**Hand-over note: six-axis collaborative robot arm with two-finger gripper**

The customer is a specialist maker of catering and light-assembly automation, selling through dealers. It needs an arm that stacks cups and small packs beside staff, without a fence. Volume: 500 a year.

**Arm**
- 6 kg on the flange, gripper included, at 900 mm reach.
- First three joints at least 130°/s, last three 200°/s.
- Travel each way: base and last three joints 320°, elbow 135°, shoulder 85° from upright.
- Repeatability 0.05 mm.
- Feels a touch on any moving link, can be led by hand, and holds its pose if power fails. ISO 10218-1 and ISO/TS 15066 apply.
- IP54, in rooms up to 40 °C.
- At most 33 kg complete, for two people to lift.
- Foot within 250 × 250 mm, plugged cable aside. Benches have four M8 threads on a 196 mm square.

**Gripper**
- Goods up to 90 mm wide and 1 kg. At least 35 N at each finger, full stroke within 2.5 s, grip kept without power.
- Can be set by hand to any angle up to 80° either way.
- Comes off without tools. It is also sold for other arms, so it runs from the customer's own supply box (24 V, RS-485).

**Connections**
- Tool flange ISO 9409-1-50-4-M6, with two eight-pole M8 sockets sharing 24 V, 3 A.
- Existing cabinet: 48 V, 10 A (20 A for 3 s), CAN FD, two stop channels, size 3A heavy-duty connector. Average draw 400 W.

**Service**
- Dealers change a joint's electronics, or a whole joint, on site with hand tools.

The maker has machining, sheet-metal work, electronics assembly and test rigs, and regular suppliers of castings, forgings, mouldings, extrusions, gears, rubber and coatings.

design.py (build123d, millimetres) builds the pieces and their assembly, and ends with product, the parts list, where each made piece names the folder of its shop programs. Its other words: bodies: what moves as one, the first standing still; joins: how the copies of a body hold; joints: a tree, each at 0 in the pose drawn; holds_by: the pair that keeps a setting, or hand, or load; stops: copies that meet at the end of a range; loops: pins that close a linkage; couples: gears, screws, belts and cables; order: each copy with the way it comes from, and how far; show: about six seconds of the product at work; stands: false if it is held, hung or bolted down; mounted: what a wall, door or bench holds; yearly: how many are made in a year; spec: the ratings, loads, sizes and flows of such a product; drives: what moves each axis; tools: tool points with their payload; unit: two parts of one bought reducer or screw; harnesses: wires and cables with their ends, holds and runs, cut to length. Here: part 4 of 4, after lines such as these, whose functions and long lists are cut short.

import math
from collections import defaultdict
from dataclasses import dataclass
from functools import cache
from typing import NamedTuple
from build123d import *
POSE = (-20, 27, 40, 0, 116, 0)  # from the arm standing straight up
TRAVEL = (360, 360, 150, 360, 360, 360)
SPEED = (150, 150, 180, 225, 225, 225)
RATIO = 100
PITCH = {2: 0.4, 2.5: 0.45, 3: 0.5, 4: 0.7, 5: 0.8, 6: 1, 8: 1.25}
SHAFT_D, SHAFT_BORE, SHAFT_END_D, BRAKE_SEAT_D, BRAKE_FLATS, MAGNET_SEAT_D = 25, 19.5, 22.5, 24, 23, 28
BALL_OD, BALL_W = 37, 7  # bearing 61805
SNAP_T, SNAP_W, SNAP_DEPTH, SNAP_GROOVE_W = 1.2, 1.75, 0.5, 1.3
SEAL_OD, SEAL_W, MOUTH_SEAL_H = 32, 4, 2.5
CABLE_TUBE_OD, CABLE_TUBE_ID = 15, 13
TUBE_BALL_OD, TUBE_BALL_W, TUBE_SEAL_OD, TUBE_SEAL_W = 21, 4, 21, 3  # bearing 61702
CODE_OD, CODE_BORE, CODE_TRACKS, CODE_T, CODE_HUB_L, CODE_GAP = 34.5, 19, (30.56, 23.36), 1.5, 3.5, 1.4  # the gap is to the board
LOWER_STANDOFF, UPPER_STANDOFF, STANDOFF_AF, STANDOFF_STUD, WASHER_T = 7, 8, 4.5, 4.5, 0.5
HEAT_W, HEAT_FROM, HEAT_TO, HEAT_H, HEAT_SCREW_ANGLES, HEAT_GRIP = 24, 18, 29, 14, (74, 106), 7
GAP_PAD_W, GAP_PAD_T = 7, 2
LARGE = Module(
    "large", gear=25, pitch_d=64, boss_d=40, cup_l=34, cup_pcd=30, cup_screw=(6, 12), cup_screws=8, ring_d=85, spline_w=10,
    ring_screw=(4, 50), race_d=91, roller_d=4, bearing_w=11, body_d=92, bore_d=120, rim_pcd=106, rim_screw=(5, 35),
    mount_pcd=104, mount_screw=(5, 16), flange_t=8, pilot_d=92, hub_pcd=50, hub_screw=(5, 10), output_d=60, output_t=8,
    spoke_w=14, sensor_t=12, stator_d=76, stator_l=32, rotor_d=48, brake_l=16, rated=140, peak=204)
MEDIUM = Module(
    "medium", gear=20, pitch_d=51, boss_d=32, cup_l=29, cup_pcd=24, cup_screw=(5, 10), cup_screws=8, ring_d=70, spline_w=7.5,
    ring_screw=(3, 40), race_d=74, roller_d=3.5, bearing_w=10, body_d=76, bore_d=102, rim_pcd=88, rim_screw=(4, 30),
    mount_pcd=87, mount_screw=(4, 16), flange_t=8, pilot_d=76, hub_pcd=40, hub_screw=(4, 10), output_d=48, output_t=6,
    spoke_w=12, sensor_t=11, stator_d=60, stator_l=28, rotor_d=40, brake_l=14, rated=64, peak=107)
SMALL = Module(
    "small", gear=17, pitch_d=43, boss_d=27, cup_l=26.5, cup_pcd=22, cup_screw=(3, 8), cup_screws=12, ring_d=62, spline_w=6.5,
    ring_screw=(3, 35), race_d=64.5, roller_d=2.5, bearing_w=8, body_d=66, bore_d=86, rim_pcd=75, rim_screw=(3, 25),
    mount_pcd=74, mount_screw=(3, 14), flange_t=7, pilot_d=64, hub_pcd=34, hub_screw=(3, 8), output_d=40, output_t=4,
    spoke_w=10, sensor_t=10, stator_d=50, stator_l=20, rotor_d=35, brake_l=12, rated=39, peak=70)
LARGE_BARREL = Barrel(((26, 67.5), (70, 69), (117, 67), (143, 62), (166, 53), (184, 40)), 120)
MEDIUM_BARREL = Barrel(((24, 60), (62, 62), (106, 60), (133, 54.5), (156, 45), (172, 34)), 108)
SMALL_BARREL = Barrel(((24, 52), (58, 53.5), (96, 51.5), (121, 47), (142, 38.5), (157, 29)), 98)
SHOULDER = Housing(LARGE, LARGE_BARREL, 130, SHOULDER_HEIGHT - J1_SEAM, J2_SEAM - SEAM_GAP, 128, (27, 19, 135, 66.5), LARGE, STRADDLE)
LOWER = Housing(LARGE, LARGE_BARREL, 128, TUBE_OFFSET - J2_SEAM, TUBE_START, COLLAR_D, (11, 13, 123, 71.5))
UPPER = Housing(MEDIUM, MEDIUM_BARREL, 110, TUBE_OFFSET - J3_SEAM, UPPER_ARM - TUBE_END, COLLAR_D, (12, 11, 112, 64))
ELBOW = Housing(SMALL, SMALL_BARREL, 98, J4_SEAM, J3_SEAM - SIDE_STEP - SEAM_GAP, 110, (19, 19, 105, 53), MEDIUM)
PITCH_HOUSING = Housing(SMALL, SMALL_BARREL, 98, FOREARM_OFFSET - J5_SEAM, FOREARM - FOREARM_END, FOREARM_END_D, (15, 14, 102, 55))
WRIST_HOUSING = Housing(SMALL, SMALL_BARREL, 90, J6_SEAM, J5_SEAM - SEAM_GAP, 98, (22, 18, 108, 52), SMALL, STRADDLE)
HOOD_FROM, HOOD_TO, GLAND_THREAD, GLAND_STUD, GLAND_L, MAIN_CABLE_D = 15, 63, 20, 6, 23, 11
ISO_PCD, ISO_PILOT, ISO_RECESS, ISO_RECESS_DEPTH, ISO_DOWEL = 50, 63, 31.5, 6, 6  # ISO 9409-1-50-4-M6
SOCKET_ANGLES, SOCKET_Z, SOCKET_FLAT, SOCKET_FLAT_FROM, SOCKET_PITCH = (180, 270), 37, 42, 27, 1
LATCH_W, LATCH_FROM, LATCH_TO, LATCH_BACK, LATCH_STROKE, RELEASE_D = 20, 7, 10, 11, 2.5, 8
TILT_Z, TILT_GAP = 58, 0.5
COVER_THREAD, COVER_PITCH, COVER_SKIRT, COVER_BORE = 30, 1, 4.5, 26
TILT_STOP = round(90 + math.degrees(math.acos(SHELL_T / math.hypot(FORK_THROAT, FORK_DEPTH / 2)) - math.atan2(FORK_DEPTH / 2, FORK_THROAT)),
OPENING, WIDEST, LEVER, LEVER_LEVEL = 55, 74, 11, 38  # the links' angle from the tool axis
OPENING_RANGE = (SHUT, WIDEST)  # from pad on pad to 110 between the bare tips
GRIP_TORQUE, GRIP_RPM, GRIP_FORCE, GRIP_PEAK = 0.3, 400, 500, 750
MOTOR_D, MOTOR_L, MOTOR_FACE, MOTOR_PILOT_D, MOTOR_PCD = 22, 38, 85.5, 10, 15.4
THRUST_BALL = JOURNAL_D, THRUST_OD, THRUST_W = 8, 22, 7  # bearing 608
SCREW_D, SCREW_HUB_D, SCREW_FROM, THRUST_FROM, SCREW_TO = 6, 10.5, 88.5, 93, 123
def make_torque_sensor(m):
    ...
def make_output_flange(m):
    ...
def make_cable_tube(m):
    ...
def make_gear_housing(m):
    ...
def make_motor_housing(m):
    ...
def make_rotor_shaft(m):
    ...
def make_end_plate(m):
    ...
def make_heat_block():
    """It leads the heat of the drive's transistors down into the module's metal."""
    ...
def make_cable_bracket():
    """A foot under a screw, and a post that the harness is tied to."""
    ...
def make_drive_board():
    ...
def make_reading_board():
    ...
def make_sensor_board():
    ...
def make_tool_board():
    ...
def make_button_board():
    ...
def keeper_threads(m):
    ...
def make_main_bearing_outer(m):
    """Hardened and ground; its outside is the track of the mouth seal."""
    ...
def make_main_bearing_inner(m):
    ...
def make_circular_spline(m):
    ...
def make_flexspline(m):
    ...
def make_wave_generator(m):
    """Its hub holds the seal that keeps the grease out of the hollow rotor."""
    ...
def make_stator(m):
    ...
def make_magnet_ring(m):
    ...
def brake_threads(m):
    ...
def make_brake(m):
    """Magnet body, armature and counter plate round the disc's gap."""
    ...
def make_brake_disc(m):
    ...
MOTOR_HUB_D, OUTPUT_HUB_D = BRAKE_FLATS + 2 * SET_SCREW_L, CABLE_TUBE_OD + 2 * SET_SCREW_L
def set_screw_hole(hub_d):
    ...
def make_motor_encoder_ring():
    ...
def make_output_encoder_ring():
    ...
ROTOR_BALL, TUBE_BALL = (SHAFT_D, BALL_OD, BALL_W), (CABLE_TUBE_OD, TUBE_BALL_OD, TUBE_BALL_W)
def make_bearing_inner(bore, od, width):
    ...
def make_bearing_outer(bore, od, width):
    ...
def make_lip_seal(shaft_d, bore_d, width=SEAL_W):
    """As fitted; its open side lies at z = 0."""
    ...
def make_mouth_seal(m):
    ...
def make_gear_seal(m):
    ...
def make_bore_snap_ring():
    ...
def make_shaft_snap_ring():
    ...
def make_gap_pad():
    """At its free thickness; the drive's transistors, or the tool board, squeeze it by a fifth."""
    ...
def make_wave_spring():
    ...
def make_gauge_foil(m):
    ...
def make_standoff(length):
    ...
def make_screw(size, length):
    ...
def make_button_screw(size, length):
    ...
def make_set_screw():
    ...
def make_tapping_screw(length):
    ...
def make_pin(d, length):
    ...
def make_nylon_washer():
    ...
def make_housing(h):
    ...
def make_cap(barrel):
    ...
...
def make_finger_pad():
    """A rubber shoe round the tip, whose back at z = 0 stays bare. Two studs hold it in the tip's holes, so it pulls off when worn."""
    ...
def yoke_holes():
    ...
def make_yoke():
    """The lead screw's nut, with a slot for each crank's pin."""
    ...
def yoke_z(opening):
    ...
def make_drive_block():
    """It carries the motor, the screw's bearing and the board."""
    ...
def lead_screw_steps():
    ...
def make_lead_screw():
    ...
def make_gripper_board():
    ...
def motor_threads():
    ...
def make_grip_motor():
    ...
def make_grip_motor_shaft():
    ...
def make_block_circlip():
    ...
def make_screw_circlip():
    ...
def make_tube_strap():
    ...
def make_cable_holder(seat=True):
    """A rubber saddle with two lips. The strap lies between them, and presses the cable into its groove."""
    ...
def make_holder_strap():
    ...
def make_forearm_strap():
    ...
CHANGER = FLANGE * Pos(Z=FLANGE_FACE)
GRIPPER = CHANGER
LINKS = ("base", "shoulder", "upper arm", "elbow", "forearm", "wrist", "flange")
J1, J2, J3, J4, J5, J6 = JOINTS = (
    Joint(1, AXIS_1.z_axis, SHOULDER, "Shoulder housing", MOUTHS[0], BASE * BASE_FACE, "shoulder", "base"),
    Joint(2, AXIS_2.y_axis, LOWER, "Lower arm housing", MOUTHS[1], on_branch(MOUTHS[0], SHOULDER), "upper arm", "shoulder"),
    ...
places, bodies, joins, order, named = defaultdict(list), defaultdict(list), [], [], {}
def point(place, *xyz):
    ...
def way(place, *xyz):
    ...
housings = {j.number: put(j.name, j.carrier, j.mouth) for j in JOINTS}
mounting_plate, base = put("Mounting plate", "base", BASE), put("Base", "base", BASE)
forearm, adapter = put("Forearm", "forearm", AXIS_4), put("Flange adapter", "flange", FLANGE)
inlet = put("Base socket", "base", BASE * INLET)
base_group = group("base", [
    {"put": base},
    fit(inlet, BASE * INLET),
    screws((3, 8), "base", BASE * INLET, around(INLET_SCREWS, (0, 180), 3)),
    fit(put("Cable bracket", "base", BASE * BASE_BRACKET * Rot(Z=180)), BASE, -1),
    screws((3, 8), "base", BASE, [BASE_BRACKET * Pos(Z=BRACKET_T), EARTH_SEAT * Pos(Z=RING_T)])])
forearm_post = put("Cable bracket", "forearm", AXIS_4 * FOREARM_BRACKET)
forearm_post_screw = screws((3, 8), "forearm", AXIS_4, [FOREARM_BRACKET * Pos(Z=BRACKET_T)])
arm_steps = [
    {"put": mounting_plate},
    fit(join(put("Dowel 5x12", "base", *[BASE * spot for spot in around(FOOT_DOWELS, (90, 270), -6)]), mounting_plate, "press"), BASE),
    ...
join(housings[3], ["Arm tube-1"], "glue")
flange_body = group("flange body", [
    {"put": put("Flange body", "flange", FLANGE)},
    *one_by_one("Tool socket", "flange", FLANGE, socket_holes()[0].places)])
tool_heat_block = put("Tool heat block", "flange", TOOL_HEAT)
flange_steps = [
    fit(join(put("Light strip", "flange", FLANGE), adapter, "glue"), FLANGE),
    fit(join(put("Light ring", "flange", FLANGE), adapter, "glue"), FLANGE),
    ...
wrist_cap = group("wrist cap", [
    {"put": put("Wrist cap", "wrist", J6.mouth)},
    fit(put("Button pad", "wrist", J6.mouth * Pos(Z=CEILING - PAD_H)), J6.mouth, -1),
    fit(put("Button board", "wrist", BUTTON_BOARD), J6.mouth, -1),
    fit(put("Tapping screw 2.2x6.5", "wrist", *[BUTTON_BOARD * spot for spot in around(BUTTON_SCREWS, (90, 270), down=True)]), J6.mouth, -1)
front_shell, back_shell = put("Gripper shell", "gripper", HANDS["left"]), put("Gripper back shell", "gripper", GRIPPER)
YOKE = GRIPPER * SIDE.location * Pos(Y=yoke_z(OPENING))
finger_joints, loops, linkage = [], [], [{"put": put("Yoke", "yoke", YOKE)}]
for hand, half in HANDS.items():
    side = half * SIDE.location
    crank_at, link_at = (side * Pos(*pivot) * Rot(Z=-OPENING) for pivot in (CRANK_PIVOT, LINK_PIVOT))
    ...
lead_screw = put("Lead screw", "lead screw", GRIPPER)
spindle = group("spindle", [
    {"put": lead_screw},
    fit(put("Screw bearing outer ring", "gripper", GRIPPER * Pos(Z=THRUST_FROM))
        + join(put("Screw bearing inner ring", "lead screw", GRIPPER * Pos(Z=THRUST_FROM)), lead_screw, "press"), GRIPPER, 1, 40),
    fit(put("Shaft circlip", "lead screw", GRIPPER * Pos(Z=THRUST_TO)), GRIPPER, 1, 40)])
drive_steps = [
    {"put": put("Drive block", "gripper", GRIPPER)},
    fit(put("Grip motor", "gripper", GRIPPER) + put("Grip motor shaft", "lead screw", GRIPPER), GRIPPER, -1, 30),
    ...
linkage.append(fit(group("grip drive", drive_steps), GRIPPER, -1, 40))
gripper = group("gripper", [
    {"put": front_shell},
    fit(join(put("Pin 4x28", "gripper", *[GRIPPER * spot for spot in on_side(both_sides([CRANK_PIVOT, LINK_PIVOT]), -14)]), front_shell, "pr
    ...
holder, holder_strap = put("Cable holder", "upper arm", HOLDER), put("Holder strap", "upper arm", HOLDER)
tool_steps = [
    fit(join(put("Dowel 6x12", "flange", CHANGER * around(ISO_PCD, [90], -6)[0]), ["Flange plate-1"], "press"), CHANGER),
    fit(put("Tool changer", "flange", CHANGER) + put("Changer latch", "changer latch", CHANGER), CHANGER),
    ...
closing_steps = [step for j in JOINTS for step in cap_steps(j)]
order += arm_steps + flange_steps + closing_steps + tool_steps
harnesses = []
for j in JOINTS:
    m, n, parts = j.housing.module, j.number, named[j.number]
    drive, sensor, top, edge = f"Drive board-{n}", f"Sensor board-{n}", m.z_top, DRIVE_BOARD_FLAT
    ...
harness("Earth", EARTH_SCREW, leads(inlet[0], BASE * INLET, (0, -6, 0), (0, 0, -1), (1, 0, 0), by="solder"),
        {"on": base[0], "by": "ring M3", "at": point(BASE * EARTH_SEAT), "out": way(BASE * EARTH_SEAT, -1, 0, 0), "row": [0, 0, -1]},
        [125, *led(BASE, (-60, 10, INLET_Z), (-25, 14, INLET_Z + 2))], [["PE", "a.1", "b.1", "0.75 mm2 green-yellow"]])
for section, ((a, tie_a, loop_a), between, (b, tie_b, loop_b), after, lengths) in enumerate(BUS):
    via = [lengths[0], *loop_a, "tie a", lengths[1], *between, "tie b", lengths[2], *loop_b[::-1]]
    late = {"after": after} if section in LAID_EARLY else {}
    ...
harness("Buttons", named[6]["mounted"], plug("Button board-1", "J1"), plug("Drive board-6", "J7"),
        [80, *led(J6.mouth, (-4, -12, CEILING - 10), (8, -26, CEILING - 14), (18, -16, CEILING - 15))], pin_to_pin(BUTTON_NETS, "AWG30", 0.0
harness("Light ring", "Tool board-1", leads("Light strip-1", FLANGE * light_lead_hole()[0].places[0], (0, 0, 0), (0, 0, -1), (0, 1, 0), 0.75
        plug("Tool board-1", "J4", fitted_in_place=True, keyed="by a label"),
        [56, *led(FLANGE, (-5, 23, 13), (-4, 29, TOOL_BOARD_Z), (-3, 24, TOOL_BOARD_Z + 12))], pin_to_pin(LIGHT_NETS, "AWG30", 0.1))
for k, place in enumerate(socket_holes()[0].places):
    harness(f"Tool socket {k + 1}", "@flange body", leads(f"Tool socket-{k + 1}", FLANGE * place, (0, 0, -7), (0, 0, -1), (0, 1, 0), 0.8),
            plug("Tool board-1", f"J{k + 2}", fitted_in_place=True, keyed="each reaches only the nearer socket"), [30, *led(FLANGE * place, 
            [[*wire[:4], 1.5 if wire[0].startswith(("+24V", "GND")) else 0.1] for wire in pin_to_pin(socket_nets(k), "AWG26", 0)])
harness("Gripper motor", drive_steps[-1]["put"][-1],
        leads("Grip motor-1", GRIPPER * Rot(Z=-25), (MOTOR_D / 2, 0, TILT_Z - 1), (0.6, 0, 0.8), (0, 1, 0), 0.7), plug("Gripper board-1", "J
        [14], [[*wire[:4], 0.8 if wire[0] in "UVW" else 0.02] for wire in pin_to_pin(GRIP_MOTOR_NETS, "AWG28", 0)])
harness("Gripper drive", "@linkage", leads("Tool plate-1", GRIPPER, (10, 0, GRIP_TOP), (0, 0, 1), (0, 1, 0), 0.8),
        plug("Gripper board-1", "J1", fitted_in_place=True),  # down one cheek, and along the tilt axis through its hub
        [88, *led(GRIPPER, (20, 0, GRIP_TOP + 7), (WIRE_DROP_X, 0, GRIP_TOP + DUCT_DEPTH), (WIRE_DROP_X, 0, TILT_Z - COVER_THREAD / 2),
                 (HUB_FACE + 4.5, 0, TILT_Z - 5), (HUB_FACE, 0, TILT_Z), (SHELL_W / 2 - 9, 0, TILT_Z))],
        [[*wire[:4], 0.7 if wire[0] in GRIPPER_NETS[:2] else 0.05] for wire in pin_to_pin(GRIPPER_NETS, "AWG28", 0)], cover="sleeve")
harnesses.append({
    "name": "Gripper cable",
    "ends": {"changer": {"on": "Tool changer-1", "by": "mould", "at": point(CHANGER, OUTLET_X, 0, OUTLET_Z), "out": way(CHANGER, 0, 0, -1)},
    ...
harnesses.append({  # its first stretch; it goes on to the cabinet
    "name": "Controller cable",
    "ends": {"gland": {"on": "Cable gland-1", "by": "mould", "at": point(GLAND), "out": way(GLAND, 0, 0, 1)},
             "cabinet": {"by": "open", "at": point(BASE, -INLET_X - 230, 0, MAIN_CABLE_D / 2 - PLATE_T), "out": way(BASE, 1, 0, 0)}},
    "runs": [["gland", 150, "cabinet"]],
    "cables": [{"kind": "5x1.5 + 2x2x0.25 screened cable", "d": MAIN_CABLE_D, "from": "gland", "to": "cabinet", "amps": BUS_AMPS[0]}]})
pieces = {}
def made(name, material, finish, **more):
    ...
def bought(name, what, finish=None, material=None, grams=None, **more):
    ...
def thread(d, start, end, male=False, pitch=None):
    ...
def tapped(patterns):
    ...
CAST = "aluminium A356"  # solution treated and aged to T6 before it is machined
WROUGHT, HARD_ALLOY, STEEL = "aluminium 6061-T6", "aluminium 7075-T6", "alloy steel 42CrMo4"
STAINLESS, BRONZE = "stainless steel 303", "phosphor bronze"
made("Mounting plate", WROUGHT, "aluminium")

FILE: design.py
made("Base", CAST, "#a9aaac paint")
for name in [j.name for j in JOINTS] + ["Forearm"]:
    made(name, CAST, "white paint")
made("Arm tube", "aluminium 6063-T6", "aluminium")
made("Collar half", "PC-ABS", "white plastic")
made("Wrist cap", "PC-ABS", "white plastic")
made("Button pad", "silicone", "light grey rubber", flexible=True)  # its thin web bends under each key
made("Light ring", "PC", "#f0d8f4 plastic")
made("Cable bracket", "PA6-GF30", "black plastic")
for name in ("Flange adapter", "Flange body", "Flange plate", "Gripper bracket", "Gripper shell", "Gripper back shell", "Drive block",
             "Finger crank", "Finger link", "Finger"):
    made(name, WROUGHT, "aluminium")
for name in ("Drive board", "Reading board", "Sensor board", "Tool board", "Button board", "Gripper board"):
    made(name, "FR4", "green plastic")
made("Heat block", WROUGHT, "aluminium")
made("Tool heat block", WROUGHT, "aluminium")
pieces["Gripper bracket"]["threads"] = tapped(cover_threads())
made("Yoke", BRONZE, "bronze", threads=tapped(yoke_holes()))
made("Lead screw", STAINLESS, "stainless steel", threads=[thread(SCREW_D, [0, 0, SCREW_TO], [0, 0, lead_screw_steps().outside[-2][1]], True)])
made("Tilt hub", STAINLESS, "stainless steel")
made("Cable holder", "rubber EPDM", "black rubber")
made("Link cover", "ABS", "black plastic")
made("Crank cover", "ABS", "black plastic")
made("Tilt cover", WROUGHT, "aluminium", threads=[thread(COVER_THREAD, [0, 0, -COVER_SKIRT], [0, 0, tilt_cover_steps().outside[0][1]], True, COVER_PITCH)])
made("Finger pad", "rubber EPDM", "black rubber")

CATALOGUE = {LARGE: (2, 525, 2, 560, 210, 430), MEDIUM: (1, 315, 1, 290, 100, 210), SMALL: (0.54, 215, 0.5, 130, 36, 110)}
for m, (torque, watts, holding, stator_g, magnets_g, brake_g) in CATALOGUE.items():
    made(f"Cap {m.name}", "PC-ABS", "white plastic")
    made(f"Cap gasket {m.name}", "foam", "light grey rubber")
    for name in ("Motor housing", "End plate", "Gear housing"):
        made(f"{name} {m.name}", WROUGHT, "aluminium")
    made(f"Torque sensor {m.name}", HARD_ALLOY, "aluminium")
    made(f"Rotor shaft {m.name}", STEEL, "steel")
    made(f"Output flange {m.name}", STEEL, "steel")
    made(f"Cable tube {m.name}", "stainless steel 304", "stainless steel")
    gear = f"strain wave reducer set, size {m.gear}, {RATIO}:1, full-length high-torque cup"
    bought(f"Circular spline {m.name}", gear, "steel", "ductile iron")
    bought(f"Flexspline {m.name}", gear, "steel", STEEL)
    bought(f"Wave generator {m.name}", gear, "steel", STEEL)
    bearing = f"crossed roller bearing {m.bearing_bore} x {m.bearing_d:g} x {m.z_gear - m.z_rim:g}, rollers {m.roller_d} on {m.race_d}, sealed"
    bought(f"Main bearing outer ring {m.name}", bearing, "steel", "bearing steel 100Cr6", threads=tapped(keeper_threads(m)))
    bought(f"Main bearing inner ring {m.name}", bearing, "steel", "bearing steel 100Cr6")
    motor = f"frameless brushless motor {m.stator_d} x {m.stator_l}, 48 V {watts} W, {torque} N m, 18 slots, 16 poles"
    bought(f"Stator {m.name}", motor, "copper", "electrical steel M270-35A", stator_g)
    bought(f"Magnet ring {m.name}", motor, "blackened steel", "steel", magnets_g)
    brake = f"spring-applied brake {m.stator_d} x {m.brake_l}, {holding} N m, 48 V 8 W"
    bought(f"Brake {m.name}", brake, "blackened steel", "steel", brake_g, threads=tapped(brake_threads(m)))
    bought(f"Brake disc {m.name}", brake, "brown plastic", "steel")
    bought(f"Mouth seal {m.name}", f"lip seal {m.bearing_d:g} x {m.bore_d} x {SEAL_W}, springless PTFE-faced lip, 0.03 N a mm", "black rubber", "rubber NBR")
    bought(f"Gear seal {m.name}", f"lip seal {m.output_d} x {m.bearing_bore} x {SEAL_W}", "black rubber", "rubber NBR")
    bought(f"Gauge foil {m.name}", "strain gauge full bridge on polyimide foil, 8 grids, 1000 ohm", "orange plastic", "PET", 1)
for part in ("inner", "outer"):
    bought(f"Rotor bearing {part} ring", "deep groove ball bearing 61805-2RZ C3, {} x {} x {}".format(*ROTOR_BALL), "steel", "bearing steel 100Cr6", 11)
    bought(f"Tube bearing {part} ring", "deep groove ball bearing 61702-2Z C3, {} x {} x {}".format(*TUBE_BALL), "steel", "bearing steel 100Cr6", 1.7)

bought("Shaft seal", f"lip seal {SHAFT_D} x {SEAL_OD} x {SEAL_W}", "black rubber", "rubber NBR", 2)
bought("Tube seal", f"lip seal {CABLE_TUBE_OD} x {TUBE_SEAL_OD} x {TUBE_SEAL_W}", "black rubber", "rubber NBR", 1)
bought("Bore snap ring", f"lugless circlip for a bore of {BALL_OD}, {SNAP_T} thick", "blackened steel", "spring steel", flexible=True)
bought("Shaft snap ring", f"lugless circlip for a shaft of {SHAFT_D}, {SNAP_T} thick", "blackened steel", "spring steel", flexible=True)
bought("Gap pad", f"soft insulating thermal pad {HEAT_W} x {GAP_PAD_W} x {GAP_PAD_T}, conductivity 6, self-adhesive", "light grey rubber", "silicone")
bought("Wave spring", "wave spring washer for a bore of 37, free height 2.5", "steel", "spring steel", 1, flexible=True)
for name, hub_d, grams in (("Motor", MOTOR_HUB_D, 12), ("Output", OUTPUT_HUB_D, 12)):
    bought(f"{name} encoder ring", f"magnetic nonius code ring {CODE_OD}, 32 and 31 pole pairs, on a steel hub {hub_d}", "blackened steel", "steel", grams,
           threads=tapped(set_screw_hole(hub_d)))
bought("Nylon washer", "NYLON M2.5")
for length in (LOWER_STANDOFF, UPPER_STANDOFF):
    bought(f"Standoff {length}", f"hexagon spacer M2.5 x {length}, male and female", "brass", "brass C360",
           threads=[thread(2.5, [0, 0, 0], [0, 0, -STANDOFF_STUD], True), thread(2.5, [0, 0, length], [0, 0, length - 5.5])])
STANDARDS = {"Screw": "ISO4762", "Button screw": "ISO7380", "Set screw": "ISO4026", "Tapping screw": "TAPPING", "Dowel": "ISO2338", "Pin": "ISO2338"}
for name in places:
    kind, _, size = name.rpartition(" ")
    if kind in STANDARDS:
        bought(name, f"{STANDARDS[kind]} {size}")
bought("Pin 3x22", "hardened dowel pin 3 x 22, m6", "steel", "bearing steel 100Cr6")  # ISO 8734
bought("Base socket", "heavy-duty bulkhead socket, size 3A, 12 poles 10 A and earth", "grey paint", "zinc", 45)
bought("Base plug", "heavy-duty hood plug, size 3A, with locking clip", "grey paint", "zinc", 75,
       threads=[thread(GLAND_THREAD, [0, 0, HOOD_TO], [0, 0, HOOD_TO - GLAND_STUD - 3], pitch=1.5)])
bought("Cable gland", "cable gland M20 x 1.5", "nickel", "brass C360", 35, threads=[thread(GLAND_THREAD, [0, 0, 0], [0, 0, -GLAND_STUD], True, 1.5)])
bought("Tool socket", "panel socket M8, 8 poles, 1.5 A, potted, with leads", "nickel", "brass C360", 8,
       threads=[thread(8, [0, 0, 0], [0, 0, -7], True, SOCKET_PITCH)])
bought("Light strip", "RGB LED flex strip 5 wide, 24 V 2 W, with leads", "white plastic", "PET", 3)
QUICK_CHANGER = "quick changer, robot side, ISO 9409-1-50-4-M6, with sprung latch and cable guard"
bought("Tool changer", QUICK_CHANGER, "#16233c paint", WROUGHT, 130)
bought("Changer latch", QUICK_CHANGER, "blackened steel", "steel")
bought("Tool plate", "quick changer, tool side, with stud, two pins and contact block", "aluminium", HARD_ALLOY, 70, threads=tapped(tool_plate_threads()))
GEAR_MOTOR = f"brushless planetary gear motor {MOTOR_D} x {MOTOR_L}, 26:1, with Hall sensors and leads, 24 V 18 W, {GRIP_TORQUE} N m at {GRIP_RPM} rpm"
bought("Grip motor", GEAR_MOTOR, "steel", "steel", 78, threads=tapped(motor_threads()))
bought("Grip motor shaft", GEAR_MOTOR, "steel", "steel", 2)
for part in ("inner", "outer"):
    bought(f"Screw bearing {part} ring", "deep groove ball bearing 608-2Z C3, {} x {} x {}".format(*THRUST_BALL), "steel", "bearing steel 100Cr6", 6)
bought("Bore circlip", f"circlip DIN 472 for a bore of {THRUST_OD}, 1 thick", "blackened steel", "spring steel", flexible=True)
bought("Shaft circlip", f"circlip DIN 471 for a shaft of {JOURNAL_D}, 0.8 thick", "blackened steel", "spring steel", flexible=True)
bought("Holder strap", "hook-and-loop strap 25 x 450", "black fabric", "fabric", 9)
bought("Tube strap", "hook-and-loop strap 25 x 400", "black fabric", "fabric", 8)
bought("Forearm strap", "hook-and-loop strap 22 x 300", "black fabric", "fabric", 6)


def copies(name, shape):
    return [place * shape for place in places[name]]


if __name__ == "__main__":
    assembly = Compound(children=[
        *copies("Mounting plate", make_mounting_plate()),  # Mounting plate
        *copies("Base", make_base()),  # Base
        *copies("Shoulder housing", make_housing(SHOULDER)),  # Shoulder housing
        *copies("Lower arm housing", make_housing(LOWER)),  # Lower arm housing
        *copies("Upper arm housing", make_housing(UPPER)),  # Upper arm housing
        *copies("Elbow housing", make_housing(ELBOW)),  # Elbow housing
        *copies("Pitch housing", make_housing(PITCH_HOUSING)),  # Pitch housing
        *copies("Wrist housing", make_housing(WRIST_HOUSING)),  # Wrist housing
        *copies("Forearm", make_forearm()),  # Forearm
        *copies("Arm tube", make_arm_tube()),  # Arm tube
        *copies("Collar half", make_collar_half()),  # Collar half
        *copies("Wrist cap", make_wrist_cap()),  # Wrist cap
        *copies("Button pad", make_button_pad()),  # Button pad
        *copies("Light ring", make_light_ring()),  # Light ring
        *copies("Cable bracket", make_cable_bracket()),  # Cable bracket
        *copies("Flange adapter", make_flange_adapter()),  # Flange adapter
        *copies("Flange body", make_flange_body()),  # Flange body
        *copies("Flange plate", make_flange_plate()),  # Flange plate
        *copies("Gripper bracket", make_gripper_bracket()),  # Gripper bracket
        *copies("Gripper shell", make_gripper_shell()),  # Gripper shell
        *copies("Gripper back shell", make_gripper_shell(back=True)),  # Gripper back shell
        *copies("Tilt hub", make_tilt_hub()),  # Tilt hub
        *copies("Finger crank", make_finger_crank()),  # Finger crank
        *copies("Finger link", make_finger_link()),  # Finger link
        *copies("Finger", make_finger()),  # Finger
        *copies("Yoke", make_yoke()),  # Yoke
        *copies("Drive board", make_drive_board()),  # Drive board
        *copies("Reading board", make_reading_board()),  # Reading board
        *copies("Sensor board", make_sensor_board()),  # Sensor board
        *copies("Tool board", make_tool_board()),  # Tool board
        *copies("Button board", make_button_board()),  # Button board
        *copies("Link cover", make_link_cover()),  # Link cover
        *copies("Finger pad", make_finger_pad()),  # Finger pad
        *copies("Cap large", make_cap(LARGE_BARREL)),  # Cap large
        *copies("Cap gasket large", make_cap_gasket(LARGE_BARREL)),  # Cap gasket large
        *copies("Motor housing large", make_motor_housing(LARGE)),  # Motor housing large
        *copies("End plate large", make_end_plate(LARGE)),  # End plate large
        *copies("Gear housing large", make_gear_housing(LARGE)),  # Gear housing large
        *copies("Torque sensor large", make_torque_sensor(LARGE)),  # Torque sensor large
        *copies("Rotor shaft large", make_rotor_shaft(LARGE)),  # Rotor shaft large
        *copies("Output flange large", make_output_flange(LARGE)),  # Output flange large
        *copies("Cable tube large", make_cable_tube(LARGE)),  # Cable tube large
        *copies("Circular spline large", make_circular_spline(LARGE)),  # Circular spline large
        *copies("Flexspline large", make_flexspline(LARGE)),  # Flexspline large
        *copies("Wave generator large", make_wave_generator(LARGE)),  # Wave generator large
        *copies("Main bearing outer ring large", make_main_bearing_outer(LARGE)),  # Main bearing outer ring large
        *copies("Main bearing inner ring large", make_main_bearing_inner(LARGE)),  # Main bearing inner ring large
        *copies("Stator large", make_stator(LARGE)),  # Stator large
        *copies("Magnet ring large", make_magnet_ring(LARGE)),  # Magnet ring large
        *copies("Brake large", make_brake(LARGE)),  # Brake large
        *copies("Brake disc large", make_brake_disc(LARGE)),  # Brake disc large
        *copies("Mouth seal large", make_mouth_seal(LARGE)),  # Mouth seal large
        *copies("Gauge foil large", make_gauge_foil(LARGE)),  # Gauge foil large
        *copies("Cap medium", make_cap(MEDIUM_BARREL)),  # Cap medium
        *copies("Cap gasket medium", make_cap_gasket(MEDIUM_BARREL)),  # Cap gasket medium
        *copies("Motor housing medium", make_motor_housing(MEDIUM)),  # Motor housing medium
        *copies("End plate medium", make_end_plate(MEDIUM)),  # End plate medium
        *copies("Gear housing medium", make_gear_housing(MEDIUM)),  # Gear housing medium
        *copies("Torque sensor medium", make_torque_sensor(MEDIUM)),  # Torque sensor medium
        *copies("Rotor shaft medium", make_rotor_shaft(MEDIUM)),  # Rotor shaft medium
        *copies("Output flange medium", make_output_flange(MEDIUM)),  # Output flange medium
        *copies("Cable tube medium", make_cable_tube(MEDIUM)),  # Cable tube medium
        *copies("Circular spline medium", make_circular_spline(MEDIUM)),  # Circular spline medium
        *copies("Flexspline medium", make_flexspline(MEDIUM)),  # Flexspline medium
        *copies("Wave generator medium", make_wave_generator(MEDIUM)),  # Wave generator medium
        *copies("Main bearing outer ring medium", make_main_bearing_outer(MEDIUM)),  # Main bearing outer ring medium
        *copies("Main bearing inner ring medium", make_main_bearing_inner(MEDIUM)),  # Main bearing inner ring medium
        *copies("Stator medium", make_stator(MEDIUM)),  # Stator medium
        *copies("Magnet ring medium", make_magnet_ring(MEDIUM)),  # Magnet ring medium
        *copies("Brake medium", make_brake(MEDIUM)),  # Brake medium
        *copies("Brake disc medium", make_brake_disc(MEDIUM)),  # Brake disc medium
        *copies("Mouth seal medium", make_mouth_seal(MEDIUM)),  # Mouth seal medium
        *copies("Gauge foil medium", make_gauge_foil(MEDIUM)),  # Gauge foil medium
        *copies("Cap small", make_cap(SMALL_BARREL)),  # Cap small
        *copies("Cap gasket small", make_cap_gasket(SMALL_BARREL)),  # Cap gasket small
        *copies("Motor housing small", make_motor_housing(SMALL)),  # Motor housing small
        *copies("End plate small", make_end_plate(SMALL)),  # End plate small
        *copies("Gear housing small", make_gear_housing(SMALL)),  # Gear housing small
        *copies("Torque sensor small", make_torque_sensor(SMALL)),  # Torque sensor small
        *copies("Rotor shaft small", make_rotor_shaft(SMALL)),  # Rotor shaft small
        *copies("Output flange small", make_output_flange(SMALL)),  # Output flange small
        *copies("Cable tube small", make_cable_tube(SMALL)),  # Cable tube small
        *copies("Circular spline small", make_circular_spline(SMALL)),  # Circular spline small
        *copies("Flexspline small", make_flexspline(SMALL)),  # Flexspline small
        *copies("Wave generator small", make_wave_generator(SMALL)),  # Wave generator small
        *copies("Main bearing outer ring small", make_main_bearing_outer(SMALL)),  # Main bearing outer ring small
        *copies("Main bearing inner ring small", make_main_bearing_inner(SMALL)),  # Main bearing inner ring small
        *copies("Stator small", make_stator(SMALL)),  # Stator small
        *copies("Magnet ring small", make_magnet_ring(SMALL)),  # Magnet ring small
        *copies("Brake small", make_brake(SMALL)),  # Brake small
        *copies("Brake disc small", make_brake_disc(SMALL)),  # Brake disc small
        *copies("Mouth seal small", make_mouth_seal(SMALL)),  # Mouth seal small
        *copies("Gauge foil small", make_gauge_foil(SMALL)),  # Gauge foil small
        *copies("Rotor bearing inner ring", make_bearing_inner(*ROTOR_BALL)),  # Rotor bearing inner ring
        *copies("Rotor bearing outer ring", make_bearing_outer(*ROTOR_BALL)),  # Rotor bearing outer ring
        *copies("Shaft seal", make_lip_seal(SHAFT_D, SEAL_OD)),  # Shaft seal
        *copies("Wave spring", make_wave_spring()),  # Wave spring
        *copies("Motor encoder ring", make_motor_encoder_ring()),  # Motor encoder ring
        *copies("Output encoder ring", make_output_encoder_ring()),  # Output encoder ring
        *copies("Nylon washer", make_nylon_washer()),  # Nylon washer
        *copies("Standoff 8", make_standoff(8)),  # Standoff 8
        *copies("Standoff 7", make_standoff(7)),  # Standoff 7
        *copies("Dowel 5x12", make_pin(5, 12)),  # Dowel 5x12
        *copies("Dowel 3x8", make_pin(3, 8)),  # Dowel 3x8
        *copies("Button screw M3x10", make_button_screw(3, 10)),  # Button screw M3x10
        *copies("Button screw M5x12", make_button_screw(5, 12)),  # Button screw M5x12
        *copies("Tapping screw 2.2x6.5", make_tapping_screw(6.5)),  # Tapping screw 2.2x6.5
        *copies("Pin 3x22", make_pin(3, 22)),  # Pin 3x22
        *copies("Pin 4x20", make_pin(4, 20)),  # Pin 4x20
        *copies("Pin 4x28", make_pin(4, 28)),  # Pin 4x28
        *copies("Dowel 6x12", make_pin(6, 12)),  # Dowel 6x12
        *copies("Tapping screw 2.2x9.5", make_tapping_screw(9.5)),  # Tapping screw 2.2x9.5
        *copies("Base socket", make_base_socket()),  # Base socket
        *copies("Base plug", make_base_plug()),  # Base plug
        *copies("Tool socket", make_tool_socket()),  # Tool socket
        *copies("Light strip", make_light_strip()),  # Light strip
        *copies("Tool changer", make_tool_changer()),  # Tool changer
        *copies("Tool plate", make_tool_plate()),  # Tool plate
        *copies("Drive block", make_drive_block()),  # Drive block
        *copies("Lead screw", make_lead_screw()),  # Lead screw
        *copies("Gripper board", make_gripper_board()),  # Gripper board
        *copies("Grip motor", make_grip_motor()),  # Grip motor
        *copies("Grip motor shaft", make_grip_motor_shaft()),  # Grip motor shaft
        *copies("Screw bearing inner ring", make_bearing_inner(*THRUST_BALL)),  # Screw bearing inner ring
        *copies("Screw bearing outer ring", make_bearing_outer(*THRUST_BALL)),  # Screw bearing outer ring
        *copies("Bore circlip", make_block_circlip()),  # Bore circlip
        *copies("Shaft circlip", make_screw_circlip()),  # Shaft circlip
        *copies("Cable holder", make_cable_holder()),  # Cable holder
        *copies("Holder strap", make_holder_strap()),  # Holder strap
        *copies("Tube strap", make_tube_strap()),  # Tube strap
        *copies("Forearm strap", make_forearm_strap()),  # Forearm strap
        *copies("Tube bearing inner ring", make_bearing_inner(*TUBE_BALL)),  # Tube bearing inner ring
        *copies("Tube bearing outer ring", make_bearing_outer(*TUBE_BALL)),  # Tube bearing outer ring
        *copies("Tube seal", make_lip_seal(CABLE_TUBE_OD, TUBE_SEAL_OD, TUBE_SEAL_W)),  # Tube seal
        *copies("Set screw M2.5x3", make_set_screw()),  # Set screw M2.5x3
        *copies("Heat block", make_heat_block()),  # Heat block
        *copies("Bore snap ring", make_bore_snap_ring()),  # Bore snap ring
        *copies("Shaft snap ring", make_shaft_snap_ring()),  # Shaft snap ring
        *copies("Gear seal large", make_gear_seal(LARGE)),  # Gear seal large
        *copies("Gap pad", make_gap_pad()),  # Gap pad
        *copies("Gear seal medium", make_gear_seal(MEDIUM)),  # Gear seal medium
        *copies("Gear seal small", make_gear_seal(SMALL)),  # Gear seal small
        *copies("Crank cover", make_crank_cover()),  # Crank cover
        *copies("Tilt cover", make_tilt_cover()),  # Tilt cover
        *copies("Changer latch", make_changer_latch()),  # Changer latch
        *copies("Cable gland", make_cable_gland()),  # Cable gland
        *copies("Tool heat block", make_tool_heat_block()),  # Tool heat block
        *copies("Screw M2x6", make_screw(2, 6)),  # Screw M2x6
        *copies("Screw M2.5x6", make_screw(2.5, 6)),  # Screw M2.5x6
        *copies("Screw M2.5x10", make_screw(2.5, 10)),  # Screw M2.5x10
        *copies("Screw M2.5x12", make_screw(2.5, 12)),  # Screw M2.5x12
        *copies("Screw M3x6", make_screw(3, 6)),  # Screw M3x6
        *copies("Screw M3x8", make_screw(3, 8)),  # Screw M3x8
        *copies("Screw M3x14", make_screw(3, 14)),  # Screw M3x14
        *copies("Screw M3x16", make_screw(3, 16)),  # Screw M3x16
        *copies("Screw M3x25", make_screw(3, 25)),  # Screw M3x25
        *copies("Screw M3x35", make_screw(3, 35)),  # Screw M3x35
        *copies("Screw M3x40", make_screw(3, 40)),  # Screw M3x40
        *copies("Screw M3x45", make_screw(3, 45)),  # Screw M3x45
        *copies("Screw M4x10", make_screw(4, 10)),  # Screw M4x10
        *copies("Screw M4x12", make_screw(4, 12)),  # Screw M4x12
        *copies("Screw M4x16", make_screw(4, 16)),  # Screw M4x16
        *copies("Screw M4x30", make_screw(4, 30)),  # Screw M4x30
        *copies("Screw M4x50", make_screw(4, 50)),  # Screw M4x50
        *copies("Screw M5x10", make_screw(5, 10)),  # Screw M5x10
        *copies("Screw M5x16", make_screw(5, 16)),  # Screw M5x16
        *copies("Screw M5x35", make_screw(5, 35)),  # Screw M5x35
        *copies("Screw M6x12", make_screw(6, 12)),  # Screw M6x12
        *copies("Screw M6x16", make_screw(6, 16)),  # Screw M6x16
        *copies("Screw M8x20", make_screw(8, 20)),  # Screw M8x20
    ])


def yoke_travel(opening):
    """It brings the links to that angle."""
    return math.trunc(100 * (yoke_z(opening) - yoke_z(OPENING))) / 100


product = {
    "name": "Six-axis collaborative robot arm, 6 kg, 900 mm, with two-finger gripper",
    "yearly": 500,
    "pieces": pieces,
    "bodies": {"base": bodies["base"], **bodies},
    "joins": joins,
    "joints": [  # the joints' own ranges; on a table the controller keeps J2 to about 95 degrees each way
        *[{"name": f"J{j.number}", "type": "hinge", "on": LINKS[j.number - 1], "moves": LINKS[j.number], "at": list(j.mouth.position),
           "axis": list(j.axis.direction), "range": [-travel - angle, travel - angle]} for j, travel, angle in zip(JOINTS, TRAVEL, POSE)],
        *[{"name": f"J{j.number} rotor", "type": "hinge", "on": j.carrier, "moves": f"J{j.number} rotor",
           "at": point(j.mouth, 0, 0, j.housing.module.z_stator), "axis": list(j.axis.direction)} for j in JOINTS],
        {"name": "tilt", "type": "hinge", "on": "flange", "moves": "gripper", "at": point(GRIPPER, 0, 0, TILT_Z), "axis": way(GRIPPER, 1, 0, 0),
         "range": [-TILT_STOP, TILT_STOP], "holds_by": ["Tilt hub-1", "Gripper bracket-1"]},
        {"name": "grip", "type": "slide", "on": "gripper", "moves": "yoke", "at": point(YOKE), "axis": way(GRIPPER, 0, 0, 1),
         "range": [yoke_travel(opening) for opening in OPENING_RANGE]},
        {"name": "lead screw", "type": "hinge", "on": "gripper", "moves": "lead screw", "at": point(GRIPPER, 0, 0, THRUST_FROM + THRUST_W / 2),
         "axis": way(GRIPPER, 0, 0, -1)},
        {"name": "release", "type": "slide", "on": "flange", "moves": "changer latch", "at": point(CHANGER * RELEASE),
         "axis": way(CHANGER, -1, 0, 0), "range": [0, LATCH_STROKE], "holds_by": ["Tool changer-1", "Changer latch-1"]},
        *finger_joints],
    "stops": [{"joint": "tilt", "at": side * TILT_STOP, "between": [*shell, "Gripper bracket-1"]} for side, shell in ((-1, front_shell), (1, back_shell))],
    "loops": loops,
    "couples": [
        *[{"follows": f"J{j.number} rotor", "drive": f"J{j.number}", "ratio": RATIO if j.carrier == LINKS[j.number] else -RATIO,
           "between": [named[j.number]["cam"], named[j.number]["cup"]], "unit": True} for j in JOINTS],
        {"follows": "lead screw", "drive": "grip", "ratio": 360 / PITCH[SCREW_D], "between": ["Lead screw-1", "Yoke-1"]}],
    "drives": [  # rated and peak are the gear's limits for average and for starting torque
        *[{"joint": f"J{j.number}", "by": [named[j.number]["stator"], named[j.number]["magnets"]], "rated": j.housing.module.rated,
           "peak": j.housing.module.peak, "speed": speed, "brake": True} for j, speed in zip(JOINTS, SPEED)],
        # The gripper needs no brake: its lead screw locks itself
        {"joint": "grip", "by": ["Grip motor-1", "Grip motor shaft-1"], "rated": GRIP_FORCE, "peak": GRIP_PEAK, "speed": round(GRIP_RPM * PITCH[SCREW_D] / 60, 1)}],
    "tools": [{"on": "Flange plate-1", "at": point(CHANGER), "payload_kg": 6}],  # in use the gripper counts toward it
    "harnesses": harnesses,
    "order": order,
    "show": [
        {"move": {"J1": -55, "J2": -16, "J3": 44, "J5": -31, "J6": 45}, "seconds": 1.4},
        {"move": {"J2": -12, "J3": 53, "J5": -44}, "seconds": 0.6},
        {"move": {"grip": yoke_travel(20)}, "seconds": 1},
        {"move": {"J1": -30, "J2": -30, "J3": 25, "J4": -50, "J5": -45, "J6": -60}, "seconds": 1.4},
        {"move": {"J1": 0, "J2": 0, "J3": 0, "J4": 0, "J5": 0, "J6": 0}, "seconds": 1.4},
        {"move": {"grip": yoke_travel(WIDEST)}, "seconds": 1.5},
        {"move": {"grip": 0}, "seconds": 0.5}],
    "stands": False,
    "mounted": ["Mounting plate-1"],
    # 27 kg of arm, 1 kg of gripper and changer, 1.3 kg of mounting plate. The IP number is the arm's; its bolted metal faces get flange sealant
    "spec": {"grams": 29300, "volts": 48, "watts": 400, "ip": 54, "mates": [["Flange plate-1", f"PCD {ISO_PCD}"]]},
}
